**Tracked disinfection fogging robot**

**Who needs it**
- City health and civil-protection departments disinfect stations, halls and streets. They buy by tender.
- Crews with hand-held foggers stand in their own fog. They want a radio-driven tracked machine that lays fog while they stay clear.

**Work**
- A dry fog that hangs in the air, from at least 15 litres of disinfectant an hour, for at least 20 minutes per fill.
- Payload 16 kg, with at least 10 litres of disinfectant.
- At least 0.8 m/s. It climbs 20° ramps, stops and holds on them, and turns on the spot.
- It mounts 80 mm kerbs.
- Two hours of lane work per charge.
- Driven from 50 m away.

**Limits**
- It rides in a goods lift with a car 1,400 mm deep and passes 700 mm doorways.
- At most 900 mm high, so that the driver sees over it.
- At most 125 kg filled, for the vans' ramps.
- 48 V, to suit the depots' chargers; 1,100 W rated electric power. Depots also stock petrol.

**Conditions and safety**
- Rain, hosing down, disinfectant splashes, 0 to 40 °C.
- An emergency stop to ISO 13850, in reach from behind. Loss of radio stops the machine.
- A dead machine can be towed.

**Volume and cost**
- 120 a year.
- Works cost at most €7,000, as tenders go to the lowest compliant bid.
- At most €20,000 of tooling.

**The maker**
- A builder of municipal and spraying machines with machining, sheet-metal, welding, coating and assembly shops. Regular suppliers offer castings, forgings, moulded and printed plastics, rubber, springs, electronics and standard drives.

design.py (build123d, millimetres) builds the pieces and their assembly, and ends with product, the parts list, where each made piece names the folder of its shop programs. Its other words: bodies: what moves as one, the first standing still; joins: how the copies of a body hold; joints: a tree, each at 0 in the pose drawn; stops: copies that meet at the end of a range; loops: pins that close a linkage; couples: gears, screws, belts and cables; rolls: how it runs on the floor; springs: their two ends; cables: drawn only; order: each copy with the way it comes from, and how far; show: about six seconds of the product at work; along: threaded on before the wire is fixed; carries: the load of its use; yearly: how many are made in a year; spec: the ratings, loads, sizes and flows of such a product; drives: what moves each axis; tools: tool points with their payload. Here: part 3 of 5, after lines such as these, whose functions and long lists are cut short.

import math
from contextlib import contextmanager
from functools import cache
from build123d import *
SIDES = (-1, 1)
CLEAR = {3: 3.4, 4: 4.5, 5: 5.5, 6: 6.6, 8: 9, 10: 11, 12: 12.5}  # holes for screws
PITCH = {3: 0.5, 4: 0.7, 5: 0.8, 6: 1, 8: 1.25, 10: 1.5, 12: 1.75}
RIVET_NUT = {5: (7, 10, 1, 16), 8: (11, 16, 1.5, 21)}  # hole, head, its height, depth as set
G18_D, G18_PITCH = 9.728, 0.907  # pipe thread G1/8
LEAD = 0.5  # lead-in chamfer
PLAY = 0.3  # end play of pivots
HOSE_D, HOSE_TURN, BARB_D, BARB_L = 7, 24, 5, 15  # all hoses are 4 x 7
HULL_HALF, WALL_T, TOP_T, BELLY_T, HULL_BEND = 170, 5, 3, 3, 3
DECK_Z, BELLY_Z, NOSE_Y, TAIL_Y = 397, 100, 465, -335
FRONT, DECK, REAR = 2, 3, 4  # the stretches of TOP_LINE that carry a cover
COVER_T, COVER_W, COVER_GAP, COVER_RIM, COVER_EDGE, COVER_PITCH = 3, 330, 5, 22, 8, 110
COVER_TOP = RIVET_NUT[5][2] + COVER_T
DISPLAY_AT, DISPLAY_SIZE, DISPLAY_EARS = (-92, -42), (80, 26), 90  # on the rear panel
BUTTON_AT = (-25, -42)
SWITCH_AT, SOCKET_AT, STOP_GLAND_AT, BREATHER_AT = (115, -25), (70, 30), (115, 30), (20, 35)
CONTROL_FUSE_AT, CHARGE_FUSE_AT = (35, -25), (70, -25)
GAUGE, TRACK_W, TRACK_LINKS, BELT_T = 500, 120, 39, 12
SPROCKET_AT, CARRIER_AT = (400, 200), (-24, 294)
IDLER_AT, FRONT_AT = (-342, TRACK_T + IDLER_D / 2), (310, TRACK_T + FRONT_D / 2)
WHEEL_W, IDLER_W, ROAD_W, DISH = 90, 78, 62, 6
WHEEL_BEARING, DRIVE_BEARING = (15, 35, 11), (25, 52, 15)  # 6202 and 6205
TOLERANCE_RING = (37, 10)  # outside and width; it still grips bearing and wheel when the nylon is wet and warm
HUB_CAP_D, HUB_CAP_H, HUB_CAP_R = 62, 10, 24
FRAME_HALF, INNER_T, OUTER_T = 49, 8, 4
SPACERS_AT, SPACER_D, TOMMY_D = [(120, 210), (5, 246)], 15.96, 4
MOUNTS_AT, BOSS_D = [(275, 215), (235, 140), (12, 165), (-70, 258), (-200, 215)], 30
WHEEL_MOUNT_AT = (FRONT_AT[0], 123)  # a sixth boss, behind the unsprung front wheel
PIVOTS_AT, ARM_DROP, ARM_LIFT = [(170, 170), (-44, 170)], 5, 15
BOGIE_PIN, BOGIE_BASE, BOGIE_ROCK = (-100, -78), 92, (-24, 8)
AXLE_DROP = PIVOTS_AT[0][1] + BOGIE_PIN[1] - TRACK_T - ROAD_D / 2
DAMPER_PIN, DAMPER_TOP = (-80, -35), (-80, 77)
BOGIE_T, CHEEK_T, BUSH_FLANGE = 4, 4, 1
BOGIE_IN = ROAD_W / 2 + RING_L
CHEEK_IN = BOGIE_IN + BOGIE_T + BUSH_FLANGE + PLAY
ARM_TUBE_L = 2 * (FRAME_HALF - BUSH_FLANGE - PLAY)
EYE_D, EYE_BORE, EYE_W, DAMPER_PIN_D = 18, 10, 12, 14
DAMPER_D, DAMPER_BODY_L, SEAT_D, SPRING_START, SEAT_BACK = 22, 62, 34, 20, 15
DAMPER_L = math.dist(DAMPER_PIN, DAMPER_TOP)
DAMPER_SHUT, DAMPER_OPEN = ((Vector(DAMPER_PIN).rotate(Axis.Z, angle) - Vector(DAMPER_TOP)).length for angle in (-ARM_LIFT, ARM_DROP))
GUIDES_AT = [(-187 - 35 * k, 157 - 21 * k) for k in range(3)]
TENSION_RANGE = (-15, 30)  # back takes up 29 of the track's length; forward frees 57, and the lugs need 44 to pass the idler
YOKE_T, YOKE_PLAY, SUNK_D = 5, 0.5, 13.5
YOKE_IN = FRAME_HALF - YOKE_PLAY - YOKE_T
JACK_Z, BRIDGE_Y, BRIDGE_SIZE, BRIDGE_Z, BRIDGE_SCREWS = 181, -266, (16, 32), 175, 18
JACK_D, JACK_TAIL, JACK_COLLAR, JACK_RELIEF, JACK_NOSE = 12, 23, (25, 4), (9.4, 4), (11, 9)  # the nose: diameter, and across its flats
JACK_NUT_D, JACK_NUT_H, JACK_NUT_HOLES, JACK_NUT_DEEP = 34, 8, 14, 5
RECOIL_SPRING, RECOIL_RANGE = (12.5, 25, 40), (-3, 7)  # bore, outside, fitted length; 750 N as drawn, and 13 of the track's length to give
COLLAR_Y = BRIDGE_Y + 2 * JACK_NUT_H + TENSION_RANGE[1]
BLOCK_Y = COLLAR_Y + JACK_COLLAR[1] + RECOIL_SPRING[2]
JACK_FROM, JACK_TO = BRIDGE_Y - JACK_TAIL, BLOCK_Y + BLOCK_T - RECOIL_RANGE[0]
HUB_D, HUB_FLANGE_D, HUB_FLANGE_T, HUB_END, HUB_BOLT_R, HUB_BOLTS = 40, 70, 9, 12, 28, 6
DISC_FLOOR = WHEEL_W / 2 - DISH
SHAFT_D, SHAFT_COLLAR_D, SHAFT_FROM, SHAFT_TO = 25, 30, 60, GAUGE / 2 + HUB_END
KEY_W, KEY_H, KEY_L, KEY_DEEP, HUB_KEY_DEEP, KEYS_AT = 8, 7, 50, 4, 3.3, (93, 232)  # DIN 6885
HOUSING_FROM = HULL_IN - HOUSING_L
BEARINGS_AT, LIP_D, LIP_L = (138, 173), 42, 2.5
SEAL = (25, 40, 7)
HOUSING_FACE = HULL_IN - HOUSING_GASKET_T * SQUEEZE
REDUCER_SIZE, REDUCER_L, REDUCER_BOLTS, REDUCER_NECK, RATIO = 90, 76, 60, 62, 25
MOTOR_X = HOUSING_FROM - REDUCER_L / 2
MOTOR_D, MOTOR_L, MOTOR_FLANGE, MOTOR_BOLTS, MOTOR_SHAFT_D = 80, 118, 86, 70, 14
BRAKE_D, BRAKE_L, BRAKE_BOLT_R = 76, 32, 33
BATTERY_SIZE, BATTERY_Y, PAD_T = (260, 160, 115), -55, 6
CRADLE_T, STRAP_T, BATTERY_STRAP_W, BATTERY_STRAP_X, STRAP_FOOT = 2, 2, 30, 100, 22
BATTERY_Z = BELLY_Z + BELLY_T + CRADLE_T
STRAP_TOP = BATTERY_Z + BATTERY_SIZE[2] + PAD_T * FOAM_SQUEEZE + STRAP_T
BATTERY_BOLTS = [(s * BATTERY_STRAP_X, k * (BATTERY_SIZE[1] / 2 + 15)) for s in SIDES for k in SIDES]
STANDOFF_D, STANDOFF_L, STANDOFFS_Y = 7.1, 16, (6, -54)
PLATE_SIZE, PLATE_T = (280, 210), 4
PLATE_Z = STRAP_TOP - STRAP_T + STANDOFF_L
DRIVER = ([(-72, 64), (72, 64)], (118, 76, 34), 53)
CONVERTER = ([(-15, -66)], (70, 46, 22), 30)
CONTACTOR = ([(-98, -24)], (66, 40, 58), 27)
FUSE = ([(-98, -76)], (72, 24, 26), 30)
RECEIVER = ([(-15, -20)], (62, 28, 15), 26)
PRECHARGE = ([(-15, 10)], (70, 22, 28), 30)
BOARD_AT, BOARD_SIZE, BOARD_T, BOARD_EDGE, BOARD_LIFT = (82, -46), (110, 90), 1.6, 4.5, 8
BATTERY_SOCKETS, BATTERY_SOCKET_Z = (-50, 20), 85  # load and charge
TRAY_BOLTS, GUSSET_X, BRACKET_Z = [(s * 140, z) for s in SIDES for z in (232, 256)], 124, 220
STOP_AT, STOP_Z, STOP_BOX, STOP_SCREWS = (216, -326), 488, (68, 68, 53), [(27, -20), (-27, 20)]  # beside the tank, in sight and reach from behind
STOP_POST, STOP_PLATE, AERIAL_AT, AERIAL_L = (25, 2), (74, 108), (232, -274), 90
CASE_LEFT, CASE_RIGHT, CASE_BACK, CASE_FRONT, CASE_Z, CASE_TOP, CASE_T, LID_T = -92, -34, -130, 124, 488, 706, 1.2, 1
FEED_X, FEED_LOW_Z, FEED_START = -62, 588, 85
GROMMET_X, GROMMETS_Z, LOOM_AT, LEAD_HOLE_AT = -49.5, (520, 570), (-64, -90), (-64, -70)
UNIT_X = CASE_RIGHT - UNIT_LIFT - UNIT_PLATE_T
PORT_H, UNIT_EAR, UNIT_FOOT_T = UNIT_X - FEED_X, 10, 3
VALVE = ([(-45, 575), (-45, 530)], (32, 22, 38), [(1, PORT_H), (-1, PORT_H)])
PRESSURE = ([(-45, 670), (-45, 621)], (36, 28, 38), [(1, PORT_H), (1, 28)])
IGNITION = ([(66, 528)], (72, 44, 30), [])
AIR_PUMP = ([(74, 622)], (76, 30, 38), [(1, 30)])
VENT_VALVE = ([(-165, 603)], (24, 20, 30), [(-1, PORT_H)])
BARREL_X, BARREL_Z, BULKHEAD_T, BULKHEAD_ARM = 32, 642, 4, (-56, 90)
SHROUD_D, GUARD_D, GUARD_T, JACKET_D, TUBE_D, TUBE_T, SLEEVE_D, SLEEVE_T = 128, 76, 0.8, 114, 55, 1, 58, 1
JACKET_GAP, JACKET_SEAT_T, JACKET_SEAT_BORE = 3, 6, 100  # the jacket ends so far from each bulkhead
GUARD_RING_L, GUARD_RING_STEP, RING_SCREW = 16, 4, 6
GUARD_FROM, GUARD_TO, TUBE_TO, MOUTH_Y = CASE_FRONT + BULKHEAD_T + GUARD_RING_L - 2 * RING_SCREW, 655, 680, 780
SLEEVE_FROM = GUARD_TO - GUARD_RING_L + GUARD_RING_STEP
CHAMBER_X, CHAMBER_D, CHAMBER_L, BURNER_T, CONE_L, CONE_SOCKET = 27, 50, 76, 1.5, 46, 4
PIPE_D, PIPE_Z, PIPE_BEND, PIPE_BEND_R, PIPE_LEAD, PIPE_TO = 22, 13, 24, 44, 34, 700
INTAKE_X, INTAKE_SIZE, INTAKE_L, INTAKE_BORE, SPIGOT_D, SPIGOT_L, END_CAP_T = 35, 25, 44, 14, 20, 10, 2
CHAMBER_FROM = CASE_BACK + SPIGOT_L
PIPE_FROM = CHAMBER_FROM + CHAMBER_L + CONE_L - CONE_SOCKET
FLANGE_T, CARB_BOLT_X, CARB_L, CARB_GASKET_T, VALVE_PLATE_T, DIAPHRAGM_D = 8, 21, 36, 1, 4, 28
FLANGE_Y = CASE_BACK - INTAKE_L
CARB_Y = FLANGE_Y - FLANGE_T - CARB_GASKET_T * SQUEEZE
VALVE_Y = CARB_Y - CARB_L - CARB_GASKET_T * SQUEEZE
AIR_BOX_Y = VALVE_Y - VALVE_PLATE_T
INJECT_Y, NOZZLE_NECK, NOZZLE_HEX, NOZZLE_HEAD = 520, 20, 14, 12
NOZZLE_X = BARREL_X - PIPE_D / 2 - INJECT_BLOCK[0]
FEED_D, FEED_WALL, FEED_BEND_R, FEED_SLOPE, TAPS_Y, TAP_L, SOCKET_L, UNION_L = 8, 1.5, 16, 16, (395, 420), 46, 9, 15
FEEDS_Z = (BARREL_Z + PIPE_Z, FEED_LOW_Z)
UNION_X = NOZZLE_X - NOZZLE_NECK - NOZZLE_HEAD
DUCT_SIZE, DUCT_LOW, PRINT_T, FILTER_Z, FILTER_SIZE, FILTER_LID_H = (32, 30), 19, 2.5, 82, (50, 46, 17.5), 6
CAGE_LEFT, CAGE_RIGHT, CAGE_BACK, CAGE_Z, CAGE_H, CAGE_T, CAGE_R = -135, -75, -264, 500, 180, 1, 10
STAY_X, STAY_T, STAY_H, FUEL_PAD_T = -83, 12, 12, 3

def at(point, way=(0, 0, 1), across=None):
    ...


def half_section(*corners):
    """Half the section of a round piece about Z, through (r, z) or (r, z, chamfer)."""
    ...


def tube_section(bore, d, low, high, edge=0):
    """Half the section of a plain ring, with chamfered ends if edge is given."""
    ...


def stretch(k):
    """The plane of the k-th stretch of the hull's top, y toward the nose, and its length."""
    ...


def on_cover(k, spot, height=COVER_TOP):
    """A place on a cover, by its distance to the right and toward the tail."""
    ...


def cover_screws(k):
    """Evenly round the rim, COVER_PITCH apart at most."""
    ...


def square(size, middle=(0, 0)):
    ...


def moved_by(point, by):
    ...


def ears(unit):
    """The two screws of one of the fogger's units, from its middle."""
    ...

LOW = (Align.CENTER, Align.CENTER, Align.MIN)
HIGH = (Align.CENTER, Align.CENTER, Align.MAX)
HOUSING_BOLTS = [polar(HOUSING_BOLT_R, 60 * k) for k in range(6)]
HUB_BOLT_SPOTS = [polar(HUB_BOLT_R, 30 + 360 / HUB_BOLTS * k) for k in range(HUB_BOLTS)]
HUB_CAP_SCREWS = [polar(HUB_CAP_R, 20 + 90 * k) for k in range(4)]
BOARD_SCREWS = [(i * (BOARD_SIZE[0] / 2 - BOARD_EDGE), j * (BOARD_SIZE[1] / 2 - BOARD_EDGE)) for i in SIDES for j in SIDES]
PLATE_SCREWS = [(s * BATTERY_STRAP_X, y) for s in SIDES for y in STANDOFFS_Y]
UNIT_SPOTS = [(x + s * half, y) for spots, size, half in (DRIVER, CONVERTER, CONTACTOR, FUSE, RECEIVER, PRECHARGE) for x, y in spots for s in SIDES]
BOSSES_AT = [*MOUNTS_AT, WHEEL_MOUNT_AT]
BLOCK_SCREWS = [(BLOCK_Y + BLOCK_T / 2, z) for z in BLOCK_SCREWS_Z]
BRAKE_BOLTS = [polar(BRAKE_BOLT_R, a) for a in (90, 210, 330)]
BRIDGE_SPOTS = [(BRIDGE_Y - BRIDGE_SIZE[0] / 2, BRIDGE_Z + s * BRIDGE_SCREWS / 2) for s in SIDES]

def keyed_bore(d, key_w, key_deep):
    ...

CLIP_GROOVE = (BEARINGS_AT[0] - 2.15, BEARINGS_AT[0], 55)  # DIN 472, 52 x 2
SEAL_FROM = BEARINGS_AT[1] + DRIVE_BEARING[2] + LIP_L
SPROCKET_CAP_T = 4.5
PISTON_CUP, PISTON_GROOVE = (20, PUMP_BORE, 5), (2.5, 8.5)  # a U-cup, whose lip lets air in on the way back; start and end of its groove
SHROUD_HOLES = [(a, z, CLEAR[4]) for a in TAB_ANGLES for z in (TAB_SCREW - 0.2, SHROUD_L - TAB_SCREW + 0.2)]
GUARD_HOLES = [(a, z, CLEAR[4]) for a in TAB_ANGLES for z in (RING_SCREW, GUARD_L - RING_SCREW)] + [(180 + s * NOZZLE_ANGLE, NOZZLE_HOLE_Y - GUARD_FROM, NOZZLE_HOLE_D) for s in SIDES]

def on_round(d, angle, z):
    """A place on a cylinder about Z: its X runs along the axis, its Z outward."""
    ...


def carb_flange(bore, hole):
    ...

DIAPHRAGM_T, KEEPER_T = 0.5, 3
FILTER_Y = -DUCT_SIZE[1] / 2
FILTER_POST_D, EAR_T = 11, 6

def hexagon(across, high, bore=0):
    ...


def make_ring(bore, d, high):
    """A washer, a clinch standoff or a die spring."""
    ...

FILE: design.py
@cache
def make_clinch_stud(d, length):
    """Its head lies flush in the sheet."""
    with BuildPart() as piece:
        revolve(half_section((0, 0), (d / 2, 0), (d / 2, length, min(0.12 * d, 0.6)), (0, length)))
    return piece.part


@cache
def make_rivet_nut(d):
    """Closed at its far end; as set in 3 mm sheet."""
    hole, head, high, deep = RIVET_NUT[d]
    r, collar, fold = hole / 2, 0.675 * hole, -TOP_T - high
    with BuildPart() as nut:
        revolve(half_section((0, -deep), (r, -deep, LEAD), (r, fold), (collar, fold), (collar, -TOP_T), (r, -TOP_T), (r, 0), (head / 2, 0), (head / 2, high),
                             (0.56 * d, high), (0.56 * d, fold), (d / 2, fold), (d / 2, 1.5 - deep), (0, 1.5 - deep)))
    return nut.part


@cache
def make_board_standoff():
    with BuildPart() as post:
        add(hexagon(5.5, BOARD_LIFT))
        Cylinder(1.5, 6, align=HIGH)
        with Locations((0, 0, BOARD_LIFT)):
            Hole(1.5, 6)
    return post.part


@cache
def make_inner_ring(bore, d, wide):
    return make_ring(bore, bore + 0.32 * (d - bore), wide)


@cache
def make_outer_ring(bore, d, wide):
    """With its balls and seals."""
    inside, land = bore / 2 + 0.16 * (d - bore) + 0.03, d / 2 - 0.13 * (d - bore)
    with BuildPart() as ring:
        revolve(half_section((inside, 0.3), (land, 0.3), (land, 0), (d / 2, 0), (d / 2, wide), (land, wide), (land, wide - 0.3), (inside, wide - 0.3)))
    return ring.part


@cache
def make_tolerance_ring():
    d, wide = TOLERANCE_RING
    return make_ring(WHEEL_BEARING[1] - 0.02, d + 0.08, wide)


@cache
def make_flanged_bush(bore, d, length, flange):
    with BuildPart() as bush:
        revolve(half_section((bore / 2, BUSH_FLANGE - length), (d / 2, BUSH_FLANGE - length, LEAD), (d / 2, 0), (flange / 2, 0), (flange / 2, BUSH_FLANGE), (bore / 2, BUSH_FLANGE)))
    return bush.part


def make_piston_cup():
    """Its heel on z = 0, its lips toward the pressure."""
    r, outer, high = PISTON_CUP[0] / 2, PISTON_CUP[1] / 2, PISTON_CUP[2]
    with BuildPart() as cup:
        revolve(half_section((r + 0.2, 0), (outer - 0.2, 0), (outer, high - 1), (outer - 0.5, high), (outer - 1.2, high), ((r + outer) / 2, high / 2), (r + 1.2, high), (r + 0.5, high), (r, high - 1)))
    return cup.part


@cache
def make_shaft_seal():
    r, outer, wide = SEAL[0] / 2, SEAL[1] / 2, SEAL[2]
    with BuildPart() as seal:
        revolve(half_section((outer, 0, LEAD), (outer, wide, LEAD), (r + 1.5, wide), (r, wide - 0.5), (r + 1.5, wide - 2), (r, 2), (r + 1.6, 0.4), (r + 2.5, 1), (r + 2.5, wide - 2), (outer - 2, wide - 2), (outer - 2, 0)))
    return seal.part


@cache
def make_bore_circlip():
    outer = CLIP_GROOVE[2] / 2
    with BuildPart() as clip:
        with BuildSketch():
            Circle(outer)
            with Locations((0, -1)):
                Circle(outer - 3.7, mode=Mode.SUBTRACT)
            with Locations([(s * 6.3, 3.9 - outer) for s in SIDES]):
                Circle(2.8)
                Circle(1.25, mode=Mode.SUBTRACT)
            Rectangle(7.6, outer, align=(Align.CENTER, Align.MAX), mode=Mode.SUBTRACT)
        extrude(amount=2)
    return clip.part


@cache
def make_shaft_key():
    with BuildPart() as key:
        with BuildSketch():
            SlotOverall(KEY_L, KEY_W)
        extrude(amount=KEY_H)
    return key.part


def damper_eye():
    with BuildPart() as eye:
        with Locations(Rot(0, 90, 0)):
            Cylinder(EYE_D / 2, EYE_W)
            Cylinder(EYE_BORE / 2, EYE_W, mode=Mode.SUBTRACT)
    return eye.part


DAMPER_GUIDE = DAMPER_BODY_L - 6  # where the piston stops the arm's drop


@cache
def make_damper_body():
    with BuildPart() as body:
        add(damper_eye())
        revolve(half_section((0, 7), (5, 7), (5, 10), (DAMPER_D / 2, 14), (DAMPER_D / 2, DAMPER_BODY_L, 1), (4.05, DAMPER_BODY_L), (4.05, DAMPER_GUIDE), (9, DAMPER_GUIDE), (9, 18), (0, 18)))
    return body.part


@cache
def make_damper_rod():
    """With its piston, rubber bump stop, spring seat and eye."""
    piston, bump, seat = DAMPER_GUIDE + DAMPER_L - DAMPER_OPEN, DAMPER_BODY_L + DAMPER_L - DAMPER_SHUT, DAMPER_L - SEAT_BACK
    with BuildPart() as rod:
        revolve(half_section((0, piston - 6), (8.95, piston - 6), (8.95, piston), (4, piston), (4, bump), (9, bump), (11, seat), (SEAT_D / 2, seat), (SEAT_D / 2, seat + 2), (5, seat + 4), (5, DAMPER_L - 7), (0, DAMPER_L - 7)))
        with Locations((0, 0, DAMPER_L)):
            add(damper_eye())
    return rod.part


@cache
def make_damper_collar():
    with BuildPart() as collar:
        revolve(tube_section(DAMPER_D, SEAT_D, SPRING_START - 5, SPRING_START))
    return collar.part


# The drive units: Z along the output for the reducer, whose input lies toward -X; Z along the shaft for motor and brake


@cache
def make_reducer_case():
    with BuildPart() as case:
        with BuildSketch():
            RectangleRounded(REDUCER_SIZE, REDUCER_SIZE, 12)
        extrude(amount=REDUCER_L / 2, both=True)
        with Locations((0, 0, REDUCER_L / 2)):
            Cylinder(DRIVE_BEARING[1] / 2 - 0.02, 3, align=LOW)
        with BuildSketch(Plane.YZ.offset(-REDUCER_NECK)):
            RectangleRounded(MOTOR_FLANGE, MOTOR_FLANGE, 6)
        extrude(amount=11)
        with Locations(at((-REDUCER_NECK, 0, 0), (1, 0, 0))):
            Cylinder(35, REDUCER_NECK, align=LOW)
            Cylinder(12.05, REDUCER_NECK, align=LOW, mode=Mode.SUBTRACT)
            with Locations((0, 0, 12)):
                Cylinder(15.05, 10.1, mode=Mode.SUBTRACT)
            Cylinder(30, 3, align=LOW, mode=Mode.SUBTRACT)  # the motor's pilot
        with Locations([at((-REDUCER_NECK, *spot), (-1, 0, 0)) for spot in square(MOTOR_BOLTS)]):
            Hole(6 / 2, 11)  # M6
        Hole(17.55, REDUCER_L)
        Cylinder(20.05, REDUCER_L - 11.9, mode=Mode.SUBTRACT)
        with Locations(square(REDUCER_BOLTS)):
            Hole(CLEAR[6] / 2, REDUCER_L)
    return case.part


@cache
def make_reducer_output():
    with BuildPart() as sleeve:
        Cylinder(17.5, REDUCER_L - 2)
        Cylinder(20, REDUCER_L - 12)
        extrude(keyed_bore(SHAFT_D, KEY_W, HUB_KEY_DEEP), amount=REDUCER_L, both=True, mode=Mode.SUBTRACT)
    return sleeve.part


@cache
def make_reducer_input():
    with BuildPart() as sleeve:
        with Locations((0, 0, 4)):
            Cylinder(12, REDUCER_NECK - 24.2, align=LOW)
        with Locations((0, 0, 12)):
            Cylinder(15, 10)
        extrude(keyed_bore(MOTOR_SHAFT_D, 5, 2.3), amount=32, mode=Mode.SUBTRACT)
    return sleeve.part


@cache
def make_motor_stator():
    with BuildPart() as stator:
        with BuildSketch():
            RectangleRounded(MOTOR_FLANGE, MOTOR_FLANGE, 6)
            with Locations(square(MOTOR_BOLTS)):
                Circle(CLEAR[6] / 2, mode=Mode.SUBTRACT)
        extrude(amount=-9)
        Cylinder(MOTOR_D / 2, MOTOR_L, align=HIGH)
        Cylinder(29.98, 2.5, align=LOW)
        with Locations((0, MOTOR_D / 2, 28 - MOTOR_L)):
            Box(34, 16, 30)  # the keyed socket for phases and Hall sensors
        with Locations((0, 0, -14)):
            Cylinder(22.5, MOTOR_L - 28, align=HIGH, mode=Mode.SUBTRACT)
        Hole(7.6, MOTOR_L)
        with Locations([at((*spot, -MOTOR_L), (0, 0, -1)) for spot in BRAKE_BOLTS]):
            Hole(4 / 2, 11)  # M4
    return stator.part


@cache
def make_motor_rotor():
    with BuildPart() as rotor:
        revolve(half_section((0, 30), (MOTOR_SHAFT_D / 2, 30, LEAD), (MOTOR_SHAFT_D / 2, 3), (7.5, 3), (7.5, -14.2), (22, -14.2), (22, 14.2 - MOTOR_L), (7.5, 14.2 - MOTOR_L), (7.5, -MOTOR_L), (5, -MOTOR_L), (5, -MOTOR_L - 16, LEAD), (0, -MOTOR_L - 16)))
        with Locations((MOTOR_SHAFT_D / 2, 0, 17)):
            Box(4, 5, 20)  # keys
        with Locations((5, 0, -MOTOR_L - 8)):
            Box(2.4, 3, 10)
    return rotor.part


@cache
def make_brake_body():
    """With its armature plate and spacer sleeves."""
    with BuildPart() as body:
        revolve(half_section((9.5, 5.5), (BRAKE_D / 2, 5.5), (BRAKE_D / 2, BRAKE_L, 0.8), (9.5, BRAKE_L)))
        with Locations(BRAKE_BOLTS):
            Cylinder(3.5, 6, align=LOW)
            Hole(4.3 / 2, BRAKE_L)
    return body.part


@cache
def make_brake_disc():
    with BuildPart() as disc:
        Cylinder(BRAKE_BOLT_R - 4.5, 5.5, align=LOW)
        Cylinder(9, 14, align=LOW)
        extrude(keyed_bore(10, 3, 1.4), amount=14, mode=Mode.SUBTRACT)
    return disc.part


# Electrics


def make_battery():
    with BuildPart() as pack:
        Box(*BATTERY_SIZE, align=LOW)
        fillet(pack.edges().filter_by(Axis.Z), 6)
        with Locations([(x, -BATTERY_SIZE[1] / 2, BATTERY_SOCKET_Z) for x in BATTERY_SOCKETS]):
            Box(28, 20, 14)  # keyed sockets
    return pack.part


def footed(size, half, wide):
    """A unit's 3 mm foot with its two screw holes, and a body that is wide across."""
    with BuildPart() as unit:
        with BuildSketch():
            RectangleRounded(*size[:2], 3)
            with GridLocations(2 * half, 0, 2, 1):
                Circle(CLEAR[4] / 2, mode=Mode.SUBTRACT)
        extrude(amount=3)
        with BuildSketch():
            RectangleRounded(wide, size[1], 2)
        extrude(amount=size[2])
    return unit.part


@cache
def make_motor_driver():
    _, size, half = DRIVER
    with BuildPart() as driver:
        add(footed(size, half, 2 * half - 12))
        with Locations((0, 0, size[2])):
            with GridLocations(7, 0, 12, 1):
                Box(4, size[1] - 30, 16, mode=Mode.SUBTRACT)  # cooling fins
            with GridLocations(0, size[1] - 12, 1, 2):
                Box(76, 10, 8, align=LOW)  # plug-in terminals
    return driver.part


def make_converter():
    _, size, half = CONVERTER
    with BuildPart() as converter:
        add(footed(size, half, 2 * half - 10))
        with Locations((0, 0, size[2])):
            with GridLocations(6, 0, 7, 1):
                Box(3, size[1], 8, mode=Mode.SUBTRACT)
    return converter.part


def make_contactor():
    _, size, half = CONTACTOR
    with BuildPart() as contactor:
        add(footed((*size[:2], 8), half, size[1]))
        Cylinder(size[1] / 2 - 1, size[2] - 10, align=LOW)
        with GridLocations(20, 0, 2, 1):
            Cylinder(3, size[2], align=LOW)  # studs M6
    return contactor.part


def make_fuse_holder():
    _, size, half = FUSE
    return footed(size, half, 2 * half - 10)


def make_receiver():
    _, size, half = RECEIVER
    return footed(size, half, 2 * half - 10)


def make_precharge_relay():
    _, size, half = PRECHARGE
    return footed(size, half, 2 * half - 10)


def make_battery_display():
    wide, high = DISPLAY_SIZE
    with BuildPart() as display:
        with BuildSketch():
            RectangleRounded(wide, high + 2, 2)
        extrude(amount=4)
        with BuildSketch():
            SlotOverall(DISPLAY_EARS + 8, 8)
            with GridLocations(DISPLAY_EARS, 0, 2, 1):
                Circle(CLEAR[3] / 2, mode=Mode.SUBTRACT)
        extrude(amount=2)
        with BuildSketch():
            RectangleRounded(wide - 5, high - 3, 2)
        extrude(amount=-16)
    return display.part


def panel_body(d, deep, collar_d, collar_h, bore=0):
    """A threaded body for one panel hole: its collar on z = 0, its terminals below."""
    with BuildPart() as body:
        revolve(half_section((0, -deep), (d / 2, -deep, 1), (d / 2, 0), (collar_d / 2, 0), (collar_d / 2, collar_h, 0.8), (0, collar_h)))
        if bore:
            with Locations((0, 0, collar_h)):
                Hole(bore / 2, collar_h + 2)
    return body.part


STOP_GLAND_L, STOP_GLAND_Z = 22, 14


def make_stop_button_body():
    """Its box with collar and gland; the lid lies on z = 0."""
    wide, deep, high = STOP_BOX
    with BuildPart() as box:
        with BuildSketch():
            RectangleRounded(wide, deep, 5)
        extrude(amount=-high)
        fillet(box.edges().group_by(Axis.Z)[-1], 2)
        add(panel_body(22, 10, 29.5, 11))
        with Locations((0, 0, 11)):
            Hole(16.2 / 2, 13)
        with Locations(at((-wide / 2, 0, STOP_GLAND_Z - high), (-1, 0, 0))):
            Cylinder(11, STOP_GLAND_L, align=LOW)
        with Locations([at((*spot, -high), (0, 0, -1)) for spot in STOP_SCREWS]):
            Hole(4 / 2, 9)  # M4
    return box.part


def make_stop_button_head():
    with BuildPart() as head:
        with Locations((0, 0, 3)):
            Cylinder(8, 20, align=LOW)
        with Locations((0, 0, 20)):
            Cylinder(20, 19, align=LOW)
        fillet(head.edges().group_by(Axis.Z)[-1], 9)
    return head.part


def make_main_switch_body():
    return panel_body(22, 45, 36, 8, 12.2)


def make_main_switch_knob():
    with BuildPart() as knob:
        with Locations((0, 0, -2)):
            Cylinder(6, 12, align=LOW)
        with BuildSketch(Plane.XY.offset(8.2)):
            SlotOverall(36, 9, 90)
            Circle(9)
        extrude(amount=14)
    return knob.part


def make_charge_socket():
    with BuildPart() as socket:
        add(panel_body(16, 16, 21, 3))
        Cylinder(8, 11, align=LOW)  # takes the cap, or the plug's ring
    return socket.part


def make_charge_cap():
    with BuildPart() as cap:
        revolve(half_section((8, 4), (10.5, 4, 0.5), (10.5, 15, 1.5), (0, 15), (0, 11), (8, 11)))
    return cap.part


@cache
def make_panel_fuse():
    with BuildPart() as holder:
        add(panel_body(16, 40, 21, 3))
        Cylinder(8.5, 14, align=LOW)  # the screw cap that carries the fuse
        fillet(holder.edges().group_by(Axis.Z)[-1], 1.5)
    return holder.part


@cache
def make_push_button():
    with BuildPart() as button:
        add(panel_body(12, 18, 15, 3))
        Cylinder(5, 11, align=LOW)
        fillet(button.edges().group_by(Axis.Z)[-1], 2)
    return button.part


def make_aerial():
    with BuildPart() as aerial:
        add(panel_body(12, 12, 18, 12))
        Cylinder(5, AERIAL_L, align=LOW)
        fillet(aerial.edges().group_by(Axis.Z)[-1], 4)
    return aerial.part


def make_breather():
    return panel_body(12, 10, 17, 6)


LOOM_SOCKET_DEEP, LOOM_ELBOW, LOOM_TAIL = 10, 31, 36


def make_loom_socket():
    with BuildPart() as socket:
        add(panel_body(20, LOOM_SOCKET_DEEP, 25, 3))
        Cylinder(10, 13, align=LOW)  # takes the plug's ring
    return socket.part


def make_loom_plug():
    with BuildPart() as plug:
        revolve(half_section((10, 4), (12.5, 4, 1), (12.5, 18, 1), (10, 18), (10, LOOM_ELBOW + 10, 3), (0, LOOM_ELBOW + 10), (0, 13), (10, 13)))
        with Locations(at((0, 0, LOOM_ELBOW), (1, 0, 0))):
            Cylinder(8, LOOM_TAIL, align=LOW)  # with its cable clamp
    return plug.part


@cache
def make_cable_gland():
    with BuildPart() as gland:
        add(hexagon(25, 6.5))
        revolve(half_section((0, -10), (10, -10, LEAD), (10, 9), (12.5, 9), (12.5, 27, 4), (0, 27)))
        Hole(5.1, 27)
    return gland.part


@cache
def make_grommet():
    with BuildPart() as grommet:
        revolve(half_section((8.5, -CASE_T - 1.5), (12, -CASE_T - 1.5, 1), (12, -CASE_T), (10, -CASE_T), (10, 0), (12, 0), (12, 1.5, 1), (8.5, 1.5)))
    return grommet.part


# The fogger's units stand on z = 0, with an ear for a screw M4 on each side; hoses run along X.


def barb(root):
    """The outline of a hose tail from root to its tip."""
    return [(BARB_D / 2 - 0.3, root), *[(r, root + k * BARB_L / 3) for k in (1, 2) for r in (BARB_D / 2 - 0.3, BARB_D / 2)], (BARB_D / 2 - 0.4, root + BARB_L), (0, root + BARB_L)]


@cache
def barbed_tail():
    with BuildPart() as tail:
        revolve(half_section((0, -1), (BARB_D / 2 - 0.3, -1), *barb(0)[1:]))
        Hole(1.5, BARB_L)
    return tail.part


def fogger_unit(unit, body_h=None):
    _, (long, wide, high), tails = unit
    with BuildPart() as piece:
        with BuildSketch():
            RectangleRounded(16, wide + 2 * UNIT_EAR, 3)
            with Locations(ears(unit)):
                Circle(CLEAR[4] / 2, mode=Mode.SUBTRACT)
        extrude(amount=UNIT_FOOT_T)
        with BuildSketch():
            RectangleRounded(long, wide, 4)
        extrude(amount=body_h or high)
        Cylinder(wide / 2 - 0.5, high, align=LOW)  # a valve's coil
        for end, height in tails:
            with Locations(at((end * long / 2, 0, height), (end, 0, 0))):
                add(barbed_tail())
    return piece.part


@cache
def make_solenoid_valve():
    return fogger_unit(VALVE, PORT_H + 5)


def make_vent_valve():
    return fogger_unit(VENT_VALVE, PORT_H + 4)


def make_ignition_module():
    return fogger_unit(IGNITION)


def make_air_pump():
    return fogger_unit(AIR_PUMP)


@cache
def make_pressure_switch():
    return fogger_unit(PRESSURE)


CARB_PORTS, CARB_DROP = [(8 * k - 12, CARB_L / 2 + 12 - 8 * k) for k in range(4)], 27  # petrol, return, starting air, pressure


@cache
def make_carburettor():
    """Its flange on z = 0, its bell mouth for the diaphragm toward +Z, Y up."""
    with BuildPart() as carb:
        extrude(carb_flange(0, CLEAR[5]), amount=CARB_L)
        with Locations((0, 0, CARB_L / 2)):
            with Locations(Rot(-90, 0, 0)):
                Cylinder(4, 30, align=LOW)  # mixture needle and its knob
                with Locations((0, 0, 28)):
                    Cylinder(8, 6, align=LOW)
                Box(34, CARB_L - 2, CARB_DROP, align=HIGH)  # fuel diaphragm
            with Locations(at((9, -CARB_DROP, 9), (0, -1, 0))):
                Cylinder(7, 9, align=LOW)  # primer bulb
        fillet(carb.edges().group_by(Axis.Y)[0], 6)
        with Locations([at((x, -CARB_DROP, z), (0, -1, 0)) for x, z in CARB_PORTS]):
            add(barbed_tail())
        revolve(half_section((0, 0), (INTAKE_BORE / 2, 0), (5.5, 12), (7, 18), (16, CARB_L - 9), (16, CARB_L), (0, CARB_L)), mode=Mode.SUBTRACT)
    return carb.part


@cache
def make_spark_plug():
    """With its cap."""
    with BuildPart() as plug:
        add(hexagon(14, 7))
        revolve(half_section((0, -8.4), (1, -8.4), (1, -6.4), (5, -6.4, LEAD), (5, 0), (6, 0), (6, 12), (4.5, 13), (4.5, 24), (7, 24), (7, 44, 2), (0, 44)))
    return plug.part


@cache
def make_tap_body():
    with BuildPart() as tap:
        with Locations([at((s * (TAP_L / 2 - 11), 0, 0), (s, 0, 0)) for s in SIDES]):
            add(hexagon(14, 11))  # compression nuts
        with Locations(Rot(0, 90, 0)):
            Cylinder(6.8, TAP_L - 20)
        Cylinder(5, 11, align=LOW)
        with Locations([at((s * TAP_L / 2, 0, 0), (s, 0, 0)) for s in SIDES]):
            Hole(FEED_D / 2, SOCKET_L)
            Hole(2.5, TAP_L / 2)
        Cylinder(4.55, 9.1, mode=Mode.SUBTRACT)
        Cylinder(2.55, 11, align=LOW, mode=Mode.SUBTRACT)
    return tap.part


@cache
def make_tap_lever():
    with BuildPart() as lever:
        Cylinder(4.5, 9)
        Cylinder(2.5, 12, align=LOW)
        with Locations(Rot(0, 90, 0)):
            Hole(2.5, 5)
        with BuildSketch(Plane.XY.offset(11.2)):
            SlotCenterPoint((16, 0), (32, 0), 11)
        extrude(amount=4)
    return lever.part


@cache
def make_pipe_union():
    with BuildPart() as union:
        add(hexagon(14, UNION_L))
        Cylinder(G18_D / 2, 7, align=HIGH)
        with Locations((0, 0, UNION_L)):
            Hole(FEED_D / 2, SOCKET_L)
            Hole(2.5, UNION_L + 7)
    return union.part


@cache
def make_hose_adapter():
    with BuildPart() as adapter:
        add(hexagon(14, UNION_L))
        with Locations((0, 0, UNION_L)):
            add(barbed_tail())
        Hole(FEED_D / 2, SOCKET_L)
        Hole(1.5, UNION_L)
    return adapter.part


TAIL_HEX_H = 5


@cache
def make_hose_tail(thread_l, dip=0):
    """A barbed tail G1/8; with dip, a suction tube of that length and its strainer."""
    with BuildPart() as tail:
        add(hexagon(14, TAIL_HEX_H))
        revolve(half_section((0, -thread_l), (G18_D / 2, -thread_l, LEAD), (G18_D / 2, 0), *barb(TAIL_HEX_H)))
        if dip:
            Cylinder(3, dip, align=HIGH)
            with Locations((0, 0, -dip)):
                Cylinder(4, 20, align=LOW)
        Hole(1.5, dip + 25)
    return tail.part

@cache
def make_screw_cap(neck_d, d, high):
    with BuildPart() as cap:
        Cylinder(d / 2, high, align=LOW)
        fillet(cap.edges().group_by(Axis.Z)[-1], 2)
        with PolarLocations(d / 2 + 2.5, 12):
            Cylinder(4, high, align=LOW, mode=Mode.SUBTRACT)  # finger flutes
        Cylinder(neck_d / 2, high - 3, align=LOW, mode=Mode.SUBTRACT)
    return cap.part


# Putting it together. Each put() adds copies of a piece, and the step that brings them to their place.

PLACES, BODIES, ORDER, OPEN_GROUPS = {}, {"hull": []}, [], []
JOINS, JOINTS, STOPS, LOOPS, COUPLES, SPRINGS, DRIVES = ([] for _ in range(7))
UP, DOWN, AHEAD, ASTERN, LEFT, RIGHT = (0, 0, 1), (0, 0, -1), (0, 1, 0), (0, -1, 0), (-1, 0, 0), (1, 0, 0)
SIDE_NAME = {-1: "left", 1: "right"}
FLIP, BAY = Rot(180, 0, 0), Pos(0, BATTERY_Y, 0)


def xyz(point):
    return [round(c, 4) + 0 for c in point]


def normal(place):
    return xyz(Plane(place).z_dir)


def new(piece, place, body="hull"):
    PLACES.setdefault(piece, []).append(place)
    name = f"{piece}-{len(PLACES[piece])}"
    BODIES.setdefault(body, []).append(name)
    return name


def step(names, way, travel=60, **how):
    """way is where the copies come from, or a list of straight moves outward."""
    moves = {"path": [xyz(move) for move in way]} if isinstance(way[0], tuple) else {"from": xyz(way), "travel": travel}
    (OPEN_GROUPS[-1] if OPEN_GROUPS else ORDER).append({"put": list(names), **(how or moves)})
    return names


def put(piece, places=Location(), body="hull", way=None, travel=60, **how):
    """Without way, the copies come along their own Z."""
    if isinstance(places, Location):
        return put(piece, [places], body, way, travel, **how)[0]
    names = [new(piece, place, body) for place in places]
    ways = [way or normal(place) for place in places]
    for k, one_way in enumerate(ways):
        if one_way not in ways[:k]:
            step([name for name, other in zip(names, ways) if other == one_way], one_way, travel, **how)
    return names


@contextmanager
def group(name, way, travel=60):
    OPEN_GROUPS.append([])
    yield
    ORDER.append({"group": name, "steps": OPEN_GROUPS.pop()})
    step(["@" + name], way, travel)


def join(kind, first, *others):
    JOINS.extend([first, other, kind] for other in others)


def joint(name, on, point, axis=LEFT, kind="hinge", **more):
    """A joint that moves the body of the same name."""
    JOINTS.append({"name": name, "type": kind, "on": on, "moves": name, "at": xyz(point), "axis": xyz(axis), **more})


def stop(name, value, *between):
    STOPS.append({"joint": name, "at": value, "between": list(between)})


def spots_on(place, spots, z=0):
    return [place * Pos(*spot, z) for spot in spots]


def side_view(x, spot=(0, 0)):
    return at((x, *spot), RIGHT, AHEAD)


def rear_view(x, y, z):
    return at((x, y, z), ASTERN, RIGHT)


def lengthwise(x, y, z):
    return at((x, y, z), AHEAD, RIGHT)


def outboard(s, spot, out=0):
    """A place in the track on side s, out from its middle; Z points outboard."""
    return at((s * (GAUGE / 2 + out), *spot), (s, 0, 0), AHEAD)


def inboard(s, spot, out=0):
    return outboard(s, spot, -out) * FLIP


def plate_at(s, out, spot=(0, 0)):
    return side_view(s * (GAUGE / 2 + out), spot)


def bearing(kind, place, inner_body, outer_body):
    """It comes along the Z of its place."""
    return step([new(f"Bearing {kind} inner ring", place, inner_body), new(f"Bearing {kind} outer ring", place, outer_body)], normal(place), 140)


def wheel(piece, s, spot, half, name, on):
    """A wheel with its two bearings, which follows the track."""

    def seat(face):
        place = face(s, spot, half - WHEEL_BEARING[2])
        join("press", put("Tolerance ring", place, name), spool, bearing(6202, place, on, name)[1])

    with group(name, (s, 0, 0), 160):
        spool = put(piece, outboard(s, spot), name)
        seat(inboard)
        put("Short bearing spacer" if half < DISC_FLOOR else "Long bearing spacer", outboard(s, spot), on, travel=100)
        seat(outboard)
    joint(name, on, outboard(s, spot).position)
    k = SIDES.index(s) + 1
    COUPLES.append({"follows": name, "drive": f"{SIDE_NAME[s]} track", "between": [spool, f"Sprocket disc-{2 * k}"], "belt": f"Track-{k}"})


def fit_hull():
    """Aluminium, MIG-welded all round; then its bosses are faced and tapped, and it is powder-coated."""
    belly = put("Hull belly")
    join("press", belly, *put("Clinch nut M8", [at((x, TAIL_Y + BELLY_T, z), AHEAD) for x, z in TRAY_BOLTS], travel=20))
    join("press", belly, *put("Clinch stud M6x16", spots_on(BAY, BATTERY_BOLTS, BELLY_Z), way=DOWN, travel=20))
    sides = [put("Hull side", side_view(s * (HULL_HALF - WALL_T / 2)), way=(s, 0, 0)) for s in SIDES]
    top = put("Hull top", travel=300)
    join("weld", belly, top)
    for s, side in zip(SIDES, sides):
        join("weld", side, belly, top, *put("Hull boss", [outboard(s, spot, HULL_HALF - GAUGE / 2) for spot in BOSSES_AT]))
    join("crimp", top, *put("Rivet nut M5", [on_cover(k, spot, 0) for k in (FRONT, DECK, REAR) for spot in cover_screws(k)], travel=20))


def fit_drive(s):
    track, rotor, out = f"{SIDE_NAME[s]} track", f"{SIDE_NAME[s]} rotor", (s, 0, 0)
    axis = outboard(s, SPROCKET_AT, -GAUGE / 2)
    along = lambda z: axis * Pos(0, 0, z)
    key_at = lambda z: axis * at((SHAFT_D / 2 - KEY_DEEP, 0, z), (1, 0, 0), (0, 0, 1))
    motor = at((s * MOTOR_X, SPROCKET_AT[0] - REDUCER_NECK, SPROCKET_AT[1]), AHEAD, LEFT)
    tail, window = motor * Pos(0, 0, -MOTOR_L), stretch(FRONT)[0].z_dir
    with group(f"{SIDE_NAME[s]} drive", [(-s * 99.5, 0, 0), (0, -111, 0), window * 108, (-s * 30, 0, 0), window * 220]):
        housing = put("Bearing housing", axis)
        with group(f"{SIDE_NAME[s]} shaft", (-s, 0, 0), 160):
            shaft = put("Drive shaft", axis, track)
            rings = bearing(6205, along(BEARINGS_AT[0] + DRIVE_BEARING[2]) * FLIP, track, "hull"), bearing(6205, along(BEARINGS_AT[1]), track, "hull")
            join("press", shaft, *(inner for inner, outer in rings))
        put("Bore circlip", along(BEARINGS_AT[0] - 2), way=(-s, 0, 0), travel=100)
        join("press", housing, put("Shaft seal", along(SEAL_FROM), travel=100))
        put("Housing gasket", along(HOUSING_FACE), travel=110)
        put("Shaft key", [key_at(z) for z in KEYS_AT], track)
        gears = step([new("Reducer case", along(MOTOR_X)), new("Reducer output", along(MOTOR_X), track), new("Reducer input", motor, rotor)], (-s, 0, 0), 100)
        put("Cap screw M6x90", spots_on(along(HOUSING_FROM - REDUCER_L) * FLIP, square(REDUCER_BOLTS)), travel=100)
        parts = step([new("Motor stator", motor), new("Motor rotor", motor, rotor)], ASTERN)
        put("Cap screw M6x20", spots_on(motor * FLIP, square(MOTOR_BOLTS), 9), travel=140)
        step([new("Brake body", tail * Rot(0, 180, 0)), new("Brake disc", tail * FLIP, rotor)], ASTERN)
        put("Cap screw M4x40", spots_on(tail * Rot(0, 180, 0), BRAKE_BOLTS, BRAKE_L))
    put("Button screw M6x20", spots_on(along(HULL_HALF), HOUSING_BOLTS))
    joint(track, "hull", outboard(s, SPROCKET_AT).position)
    joint(rotor, "hull", motor.position, AHEAD)
    COUPLES.append({"follows": rotor, "drive": track, "ratio": s * RATIO, "between": [gears[2], gears[1]], "unit": True})
    DRIVES.append({"joint": track, "by": parts, "rated": 34, "peak": 65, "speed": 720, "brake": True})  # 1.6 N m and 3000 rpm through 25:1


def fit_sprocket(s):
    track, middle = f"{SIDE_NAME[s]} track", outboard(s, SPROCKET_AT)
    put("Sprocket hub", middle, track, travel=100)
    put("Sprocket disc", middle * FLIP, track, (s, 0, 0), 100)
    put("Sprocket star", plate_at(s, 0, SPROCKET_AT), track, (s, 0, 0))
    put("Sprocket disc", middle, track)
    put("Sprocket cap", middle, track)
    put("Cap screw M6x90", spots_on(middle, HUB_BOLT_SPOTS, DISC_FLOOR + SPROCKET_CAP_T), track, travel=100)
    put("Cap screw M8x25", middle * Pos(0, 0, HUB_END + 10), track)


def fit_suspension(s, pivot, name):
    arm, bogie, damper, rod = (f"{name} {part}" for part in ("arm", "bogie", "damper", "damper rod"))
    pin, low, top, out = *(moved_by(pivot, spot) for spot in (BOGIE_PIN, DAMPER_PIN, DAMPER_TOP)), (s, 0, 0)
    axles = [moved_by(pin, (k * BOGIE_BASE / 2, -AXLE_DROP)) for k in SIDES]
    strut = at(outboard(s, top).position, (0, low[0] - top[0], low[1] - top[1]), RIGHT)
    both_faces = lambda spot, half: [outboard(s, spot, half), inboard(s, spot, half)]

    def bogie_plate(face, k):
        with group(f"{bogie} plate {k + 2}", out, 100):
            plate = put("Bogie plate", plate_at(s, k * (BOGIE_IN + BOGIE_T / 2), pin), bogie)
            join("press", plate, put("Bogie bush", face(s, pin, BOGIE_IN + BOGIE_T), bogie))
        return plate

    with group(arm, out, 130):
        with group(f"{arm} fork", out):  # TIG-welded
            tube = put("Arm tube", outboard(s, pivot), arm)
            join("weld", tube, *[put("Arm cheek", plate_at(s, k * (CHEEK_IN + CHEEK_T / 2), pivot), arm, (k * s, 0, 0)) for k in SIDES])
            join("press", tube, *put("Arm bush", both_faces(pivot, ARM_TUBE_L / 2), arm))
        with group(bogie, (0, -1, 0), 220):
            plate = bogie_plate(inboard, -1)
            put("Road axle", [outboard(s, spot) for spot in axles], bogie)
            put("Button screw M8x16", [inboard(s, spot, BOGIE_IN + BOGIE_T) for spot in axles], bogie)
            for spot, end in zip(axles, ("rear", "front")):
                wheel("Road wheel", s, spot, ROAD_W / 2, f"{bogie} {end} wheel", bogie)
            put("Axle ring", [outboard(s, spot, ROAD_W / 2) for spot in axles], bogie)
            bogie_plate(outboard, 1)
            put("Button screw M8x16", [outboard(s, spot, BOGIE_IN + BOGIE_T) for spot in axles], bogie)
            put("Bogie pin", outboard(s, pin), arm, travel=100)
            with group(damper, normal(strut * FLIP), 100):
                body, piston = step([new("Damper body", strut, damper), new("Damper rod", strut, rod)], UP)
                spring = put("Suspension spring", strut * Pos(0, 0, SPRING_START), rod, normal(strut * FLIP), 120)
                put("Damper collar", strut, damper, normal(strut * FLIP))
            stop_pin = put("Damper pin", outboard(s, low), arm, (-s, 0, 0), 100)
            put("Damper sleeve", outboard(s, low), arm)
        put("Button screw M8x16", both_faces(pin, CHEEK_IN + CHEEK_T), arm)
        put("Button screw M6x16", both_faces(low, CHEEK_IN + CHEEK_T), arm)
    put("Large washer M6", outboard(s, top, EYE_W / 2 + PLAY))
    put("Button screw M6x16", outboard(s, top, EYE_W / 2 + PLAY + 1.6))
    joint(arm, "hull", outboard(s, pivot).position, range=[-ARM_DROP, ARM_LIFT])
    joint(bogie, arm, outboard(s, pin).position, range=list(BOGIE_ROCK), after={arm: ARM_LIFT})
    joint(damper, "hull", strut.position)
    stroke = [round(DAMPER_L - length, 1) for length in (DAMPER_OPEN, DAMPER_SHUT)]
    joint(rod, damper, strut.position, normal(strut * FLIP), "slide", range=stroke)
    LOOPS.append({"between": [rod, arm], "at": xyz(outboard(s, low).position), "axis": LEFT})
    SPRINGS.append({"copy": spring, "from": [damper, xyz((strut * Pos(0, 0, SPRING_START)).position)], "to": [rod, xyz((strut * Pos(0, 0, DAMPER_L - SEAT_BACK)).position)]})
    for angle, travel in zip((-ARM_DROP, ARM_LIFT), stroke):
        stop(arm, angle, piston, body)
        stop(rod, travel, piston, body)
    for end in BOGIE_ROCK:
        stop(bogie, end, plate, stop_pin)


def fit_tensioner(s):
    """Two nuts on a sprung rod push the idler back. They are set and locked from the side, with the frame closed."""
    yoke, setting, locking, rod, out = *(f"{SIDE_NAME[s]} {part}" for part in ("yoke", "tension nut", "lock nut", "tension rod")), (s, 0, 0)
    jack = lambda y: at((s * GAUGE / 2, y, JACK_Z), AHEAD, LEFT)
    guides = lambda face, across: [face(s, spot, across) * Rot(0, 0, 90) for spot in GUIDES_AT]
    sunk = lambda face: put("Countersunk screw M6x20", [face(s, spot, YOKE_IN + YOKE_T) for spot in (IDLER_AT, *BRIDGE_SPOTS)], yoke)

    def cheek(face, k):
        with group(f"{yoke} cheek {k + 2}", out):
            plate = put("Right yoke cheek" if k * s > 0 else "Left yoke cheek", plate_at(s, k * (YOKE_IN + YOKE_T / 2)), yoke)
            return plate, put("Guide bush", guides(face, YOKE_IN - PLAY), way=(-k * s, 0, 0))[0]

    with group(yoke, out, 130):
        plate, bush = cheek(inboard, -1)
        put("Idler axle", outboard(s, IDLER_AT), yoke)
        bridge = put("Yoke bridge", plate_at(s, 0, (BRIDGE_SPOTS[0][0], BRIDGE_Z)), yoke, out)
        sunk(inboard)
        wheel("Idler", s, IDLER_AT, IDLER_W / 2, f"{SIDE_NAME[s]} idler", yoke)
        put("Idler ring", outboard(s, IDLER_AT, IDLER_W / 2), yoke)
        cheek(outboard, 1)
        sunk(outboard)
        with group(rod, AHEAD, 160):
            spindle = put("Tension rod", jack(0), rod)
            lock = put("Tension nut", jack(BRIDGE_Y + JACK_NUT_H), locking, ASTERN)
            nut = put("Tension nut", jack(BRIDGE_Y), setting, ASTERN)
            spring = put("Recoil spring", jack(COLLAR_Y + JACK_COLLAR[1]), rod)
            block = put("Tension block", jack(BLOCK_Y))
            keeper = put("Large washer M6", jack(JACK_TO), rod)
            put("Button screw M6x12", jack(JACK_TO + 1.6), rod)
    put("Cap screw M6x20", [inboard(s, spot, FRAME_HALF + INNER_T) for spot in BLOCK_SCREWS])
    put("Button screw M8x16", guides(inboard, FRAME_HALF + INNER_T))
    tight, slack = (round(way / PITCH[JACK_D] * 360) for way in TENSION_RANGE)
    turns, idler_back = {"pitch": PITCH[JACK_D], "range": [tight, slack]}, {yoke: TENSION_RANGE[0]}
    joint(rod, "hull", jack(BLOCK_Y).position, AHEAD, "slide", range=list(RECOIL_RANGE), after={yoke: RECOIL_RANGE[0]}, holds_by="load")  # the track's pull holds it against its spring
    joint(locking, rod, jack(BRIDGE_Y).position, AHEAD, "screw", **turns, after={**idler_back, setting: tight})
    joint(setting, rod, jack(BRIDGE_Y).position, AHEAD, "screw", **turns, after={**idler_back, locking: slack})
    joint(yoke, "hull", jack(BRIDGE_Y).position, AHEAD, "slide", range=list(TENSION_RANGE), after={locking: slack, setting: slack}, holds_by=[bridge, nut])  # the track's pull keeps it on the nut
    SPRINGS.append({"copy": spring, "from": [rod, xyz(jack(COLLAR_Y + JACK_COLLAR[1]).position)], "to": ["hull", xyz(jack(BLOCK_Y).position)]})
    stop(locking, slack, lock, spindle)
    stop(setting, slack, nut, lock)
    for end, piece in zip(RECOIL_RANGE, (keeper, spindle)):
        stop(rod, end, piece, block)
    for end in TENSION_RANGE:
        stop(yoke, end, plate, bush)


def fit_stud_wheel(piece, s, spot):
    wheel(piece, s, spot, DISC_FLOOR, f"{SIDE_NAME[s]} {piece.lower()}", "hull")
    put("Large washer M8", outboard(s, spot, DISC_FLOOR))
    put("Button screw M8x16", outboard(s, spot, DISC_FLOOR + 2))


def fit_track_unit(s):
    side, behind, face = SIDE_NAME[s], FRAME_HALF + INNER_T, FRAME_HALF + OUTER_T
    tops, posts = [moved_by(pivot, DAMPER_TOP) for pivot in PIVOTS_AT], (*PIVOTS_AT, *SPACERS_AT)
    with group(f"{side} frame", (s, 0, 0), 150):
        put("Inner plate", plate_at(s, -FRAME_HALF - INNER_T / 2))
        put("Plate spacer", [outboard(s, spot) for spot in posts])
        put("Button screw M8x20", [inboard(s, spot, behind) for spot in posts])
        put("Wheel stud", [outboard(s, spot) for spot in (FRONT_AT, CARRIER_AT)])
        put("Damper stud", [outboard(s, spot) for spot in tops])
        put("Nut M12", [inboard(s, spot, behind) for spot in (FRONT_AT, CARRIER_AT, *tops)])
        fit_tensioner(s)
        for pivot, end in zip(PIVOTS_AT, ("front", "rear")):
            fit_suspension(s, pivot, f"{side} {end}")
        fit_stud_wheel("Carrier roller", s, CARRIER_AT)
    put("Cap screw M10x25", [outboard(s, spot, -FRAME_HALF) for spot in MOUNTS_AT], travel=130)
    put("Button screw M10x25", outboard(s, WHEEL_MOUNT_AT, -FRAME_HALF), travel=130)
    fit_stud_wheel("Front wheel", s, FRONT_AT)
    hub = outboard(s, FRONT_AT, DISC_FLOOR)
    put("Hub cap", hub, f"{side} front wheel")
    put("Button screw M5x20", spots_on(hub, HUB_CAP_SCREWS, HUB_CAP_H), f"{side} front wheel")
    fit_sprocket(s)
    # With the idler fully forward, the endless track is hung on the sprocket and the other wheels, and lifted over the idler last.
    put("Track", plate_at(s, 0), in_place="wound")
    put("Outer plate", plate_at(s, FRAME_HALF + OUTER_T / 2), way=(s, 0, 0))
    put("Button screw M8x16", [outboard(s, spot, face) for spot in posts])
    put("Button screw M8x12", [outboard(s, spot, face) for spot in GUIDES_AT])
    put("Cap screw M6x16", [outboard(s, spot, face) for spot in BLOCK_SCREWS])


PLATE_TOP = PLATE_Z + PLATE_T
BOARD = BAY * Pos(*BOARD_AT, PLATE_TOP + BOARD_LIFT)


def fit_electrics():
    put("Battery cradle", BAY * Pos(0, 0, BELLY_Z + BELLY_T), travel=320)
    put("Battery", BAY * Pos(0, 0, BATTERY_Z), travel=320)
    for s in SIDES:
        x = s * BATTERY_STRAP_X
        with group(f"{SIDE_NAME[s]} battery strap", UP, 320):
            strap = put("Battery strap", BAY * Pos(x, 0, BATTERY_Z))
            join("press", strap, *put("Standoff M4x16", spots_on(BAY, [(x, y) for y in STANDOFFS_Y], STRAP_TOP - STRAP_T), way=DOWN, travel=140))
            join("glue", strap, put("Battery pad", BAY * Pos(x, 0, STRAP_TOP - STRAP_T - PAD_T), way=DOWN, travel=140))
    put("Lock nut M6", spots_on(BAY, BATTERY_BOLTS, BATTERY_Z + STRAP_T), travel=320)
    with group("electronics", UP, 200):
        put("Electronics plate", BAY * Pos(0, 0, PLATE_Z))
        for piece, (spots, size, half) in (("Motor driver", DRIVER), ("Converter", CONVERTER), ("Contactor", CONTACTOR), ("Fuse holder", FUSE), ("Receiver", RECEIVER), ("Precharge relay", PRECHARGE)):
            put(piece, spots_on(BAY, spots, PLATE_TOP), travel=80)
        put("Button screw M4x8", spots_on(BAY, UNIT_SPOTS, PLATE_TOP + 3), travel=80)
        put("Board standoff", spots_on(BOARD, BOARD_SCREWS, -BOARD_LIFT), travel=80)
    put("Button screw M4x10", spots_on(BAY, PLATE_SCREWS, PLATE_TOP), travel=200)
    put("Control board", BOARD, travel=200)
    put("Button screw M3x6", spots_on(BOARD, BOARD_SCREWS, BOARD_T), travel=200)


@contextmanager
def cover(k, name, piece):
    """A cover goes on over its gasket, with all that is put on it."""
    put(f"{name} gasket", on_cover(k, (0, 0), 0))
    with group(piece.lower(), normal(on_cover(k, (0, 0))), 120):
        yield put(piece, on_cover(k, (0, 0), COVER_TOP - COVER_T))
    put("Button screw M5x16", [on_cover(k, spot) for spot in cover_screws(k)], travel=20)


def panel_nut(d, place, wall):
    put(f"Panel nut M{d}", place * Pos(0, 0, -wall) * FLIP, travel=50 if d > 20 else 20)


def fit_controls():
    # Each unit in a cover has its maker's sealing washer, which is not drawn
    place = lambda spot: on_cover(REAR, spot)
    put("Battery display", place(DISPLAY_AT))
    put("Button screw M3x6", spots_on(place(DISPLAY_AT), [(s * DISPLAY_EARS / 2, 0) for s in SIDES], 2))
    for piece, spot, d in (("Green button", BUTTON_AT, 12), ("Charge socket", SOCKET_AT, 16), ("Panel fuse", CONTROL_FUSE_AT, 16), ("Panel fuse", CHARGE_FUSE_AT, 16),
                           ("Cable gland", STOP_GLAND_AT, 20), ("Breather", BREATHER_AT, 12)):
        put(piece, place(spot))
        panel_nut(d, place(spot), COVER_T)
    put("Charge cap", place(SOCKET_AT))
    switch = place(SWITCH_AT)
    pair = step([new("Main switch body", switch), new("Main switch knob", switch, "main switch")], normal(switch), 80)
    panel_nut(22, switch, COVER_T)
    joint("main switch", "hull", switch.position, normal(switch), range=[0, 90], holds_by=pair)


def fit_burners():
    """TIG-welded. Each burner is finished on the bench and hangs by its intake alone, so that it grows with its own heat."""
    bulkhead_plate = put("Rear bulkhead", rear_view(BARREL_X, CASE_BACK, BARREL_Z))
    join("weld", bulkhead_plate, put("Jacket seat", lengthwise(BARREL_X, CASE_BACK, BARREL_Z)))
    for s, piece, turn in zip(SIDES, ("Upper resonator", "Lower resonator"), (0, 180)):
        x, intake_x = BARREL_X + s * CHAMBER_X, BARREL_X + s * INTAKE_X
        with group(f"{SIDE_NAME[s]} burner", AHEAD, 100):
            intake = put("Intake", lengthwise(intake_x, CASE_BACK, BARREL_Z))
            cap = put("Chamber cap", at((x, CHAMBER_FROM - END_CAP_T, BARREL_Z), AHEAD, (s, 0, 0)))
            join("weld", cap, intake)  # from the chamber's side, while that is still open
            chamber, cone = put("Chamber", lengthwise(x, CHAMBER_FROM, BARREL_Z)), put("Chamber cone", lengthwise(x, CHAMBER_FROM + CHAMBER_L, BARREL_Z))
            join("weld", chamber, cap, cone)
            tube = put(piece, Pos(x, PIPE_FROM, BARREL_Z), way=AHEAD)
            beside = lambda flank: side_view(flank, (INJECT_Y, BARREL_Z)) * Rot(0, 0, turn)
            join("weld", tube, cone, put("Injector block", beside(NOZZLE_X), way=LEFT), put("Pipe skid", beside(BARREL_X + PIPE_D / 2)))
        join("weld", intake, bulkhead_plate)  # on the bulkhead's rear face
        join("weld", intake, put("Intake flange", rear_view(intake_x, FLANGE_Y, BARREL_Z)))


def fit_barrel():
    axis = lambda y: lengthwise(BARREL_X, y, BARREL_Z)
    screws = lambda y, d, holes: [axis(y) * on_round(d, angle, z) for angle, z, size in holes if size == CLEAR[4]]
    plate = put("Front bulkhead", rear_view(BARREL_X, CASE_FRONT, BARREL_Z))
    tube = put("Barrel tube", axis(CASE_FRONT))
    flange = put("Jacket flange", rear_view(BARREL_X, CASE_FRONT, BARREL_Z))
    join("weld", plate, tube, flange, put("Guard ring", axis(CASE_FRONT + BULKHEAD_T), travel=600))
    join("weld", flange, put("Cooling jacket", axis(CASE_BACK + JACKET_GAP), way=ASTERN))
    put("Chamber shroud", axis(CASE_BACK + 0.2), way=ASTERN, travel=300)
    with group("burners", ASTERN, 900):
        fit_burners()
    put("Button screw M4x6", screws(CASE_BACK + 0.2, SHROUD_D, SHROUD_HOLES))
    with group("muzzle", AHEAD, 100):  # only the guard holds it
        join("weld", put("Guard ring", axis(GUARD_TO - GUARD_RING_L)), put("Outlet sleeve", axis(SLEEVE_FROM), travel=100))
    put("Barrel guard", axis(GUARD_FROM), travel=700)
    put("Button screw M4x8", screws(GUARD_FROM, GUARD_D, GUARD_HOLES))
    for piece, x in (("Metering nozzle", NOZZLE_X), ("Pipe union", UNION_X)):
        put(piece, [at((x, INJECT_Y, BARREL_Z - k * PIPE_Z), LEFT, AHEAD) for k in SIDES])


def fit_solution_line(k, name):
    z, y, tap = BARREL_Z + (PIPE_Z, -PIPE_Z)[k], TAPS_Y[k], f"{name.lower()} tap"
    place, shut = at((FEED_X, y, z), LEFT, ASTERN), (90, 0)[k]
    with group(f"{tap} line", [(-10, 0, 0), (0, 50, 0), (-60, 0, 0)]):
        body, lever = step([new("Tap body", place), new("Tap lever", place * Rot(0, 0, shut), tap)], LEFT)
        injector = put(f"{name} injector pipe", Pos(FEED_X, y + TAP_L / 2 - SOCKET_L, z), way=AHEAD)
        feed = put(f"{name} feed pipe", Pos(FEED_X, FEED_START, FEEDS_Z[k]), way=ASTERN)
        join("crimp", body, injector, feed)
    join("crimp", injector, f"Pipe union-{k + 1}")
    join("crimp", feed, put("Hose adapter", rear_view(FEED_X, FEED_START + SOCKET_L, FEEDS_Z[k]), way=[(0, -12, 0), (-90, 0, 0)]))
    joint(tap, "hull", place.position, LEFT, range=[-90, 0], holds_by=[lever, body])


def fit_carburettor(s):
    x = BARREL_X + s * INTAKE_X
    face, box = lambda y: rear_view(x, y, BARREL_Z), Pos(x, AIR_BOX_Y, BARREL_Z)
    seat = face(VALVE_Y) * FLIP
    put("Spark plug", Pos(x, FLANGE_Y + INTAKE_L / 2, BARREL_Z + INTAKE_SIZE / 2))
    put("Carburettor gasket", face(FLANGE_Y - FLANGE_T))
    put("Carburettor", face(CARB_Y))
    put("Valve gasket", face(CARB_Y - CARB_L))
    with group(f"{SIDE_NAME[s]} intake valve", ASTERN):
        put("Valve plate", face(VALVE_Y))
        put("Diaphragm", seat)
        put("Diaphragm keeper", seat * Pos(0, 0, DIAPHRAGM_T))
        put("Button screw M4x8", seat * Pos(0, 0, DIAPHRAGM_T + KEEPER_T))
    put("Air box", box, way=ASTERN)
    put("Cap screw M5x55", spots_on(face(AIR_BOX_Y - EAR_T), [(k * CARB_BOLT_X, 0) for k in SIDES]))
    top = box * Pos(0, FILTER_Y, FILTER_Z + FILTER_SIZE[2])
    put("Air filter", box * Pos(0, FILTER_Y, FILTER_Z + PRINT_T))
    put("Filter lid", top)
    put("Tapping screw 3.5x13", top * Pos(0, 0, FILTER_LID_H - 3))


FUEL_Z = CAGE_Z + CAGE_T + FUEL_PAD_T
LOOM = Pos(*LOOM_AT, CASE_Z) * FLIP


def in_case(spot):
    return at((UNIT_X, *spot), LEFT, ASTERN)


def on_cage(spot):
    return at((CAGE_RIGHT, *spot), RIGHT, UP)
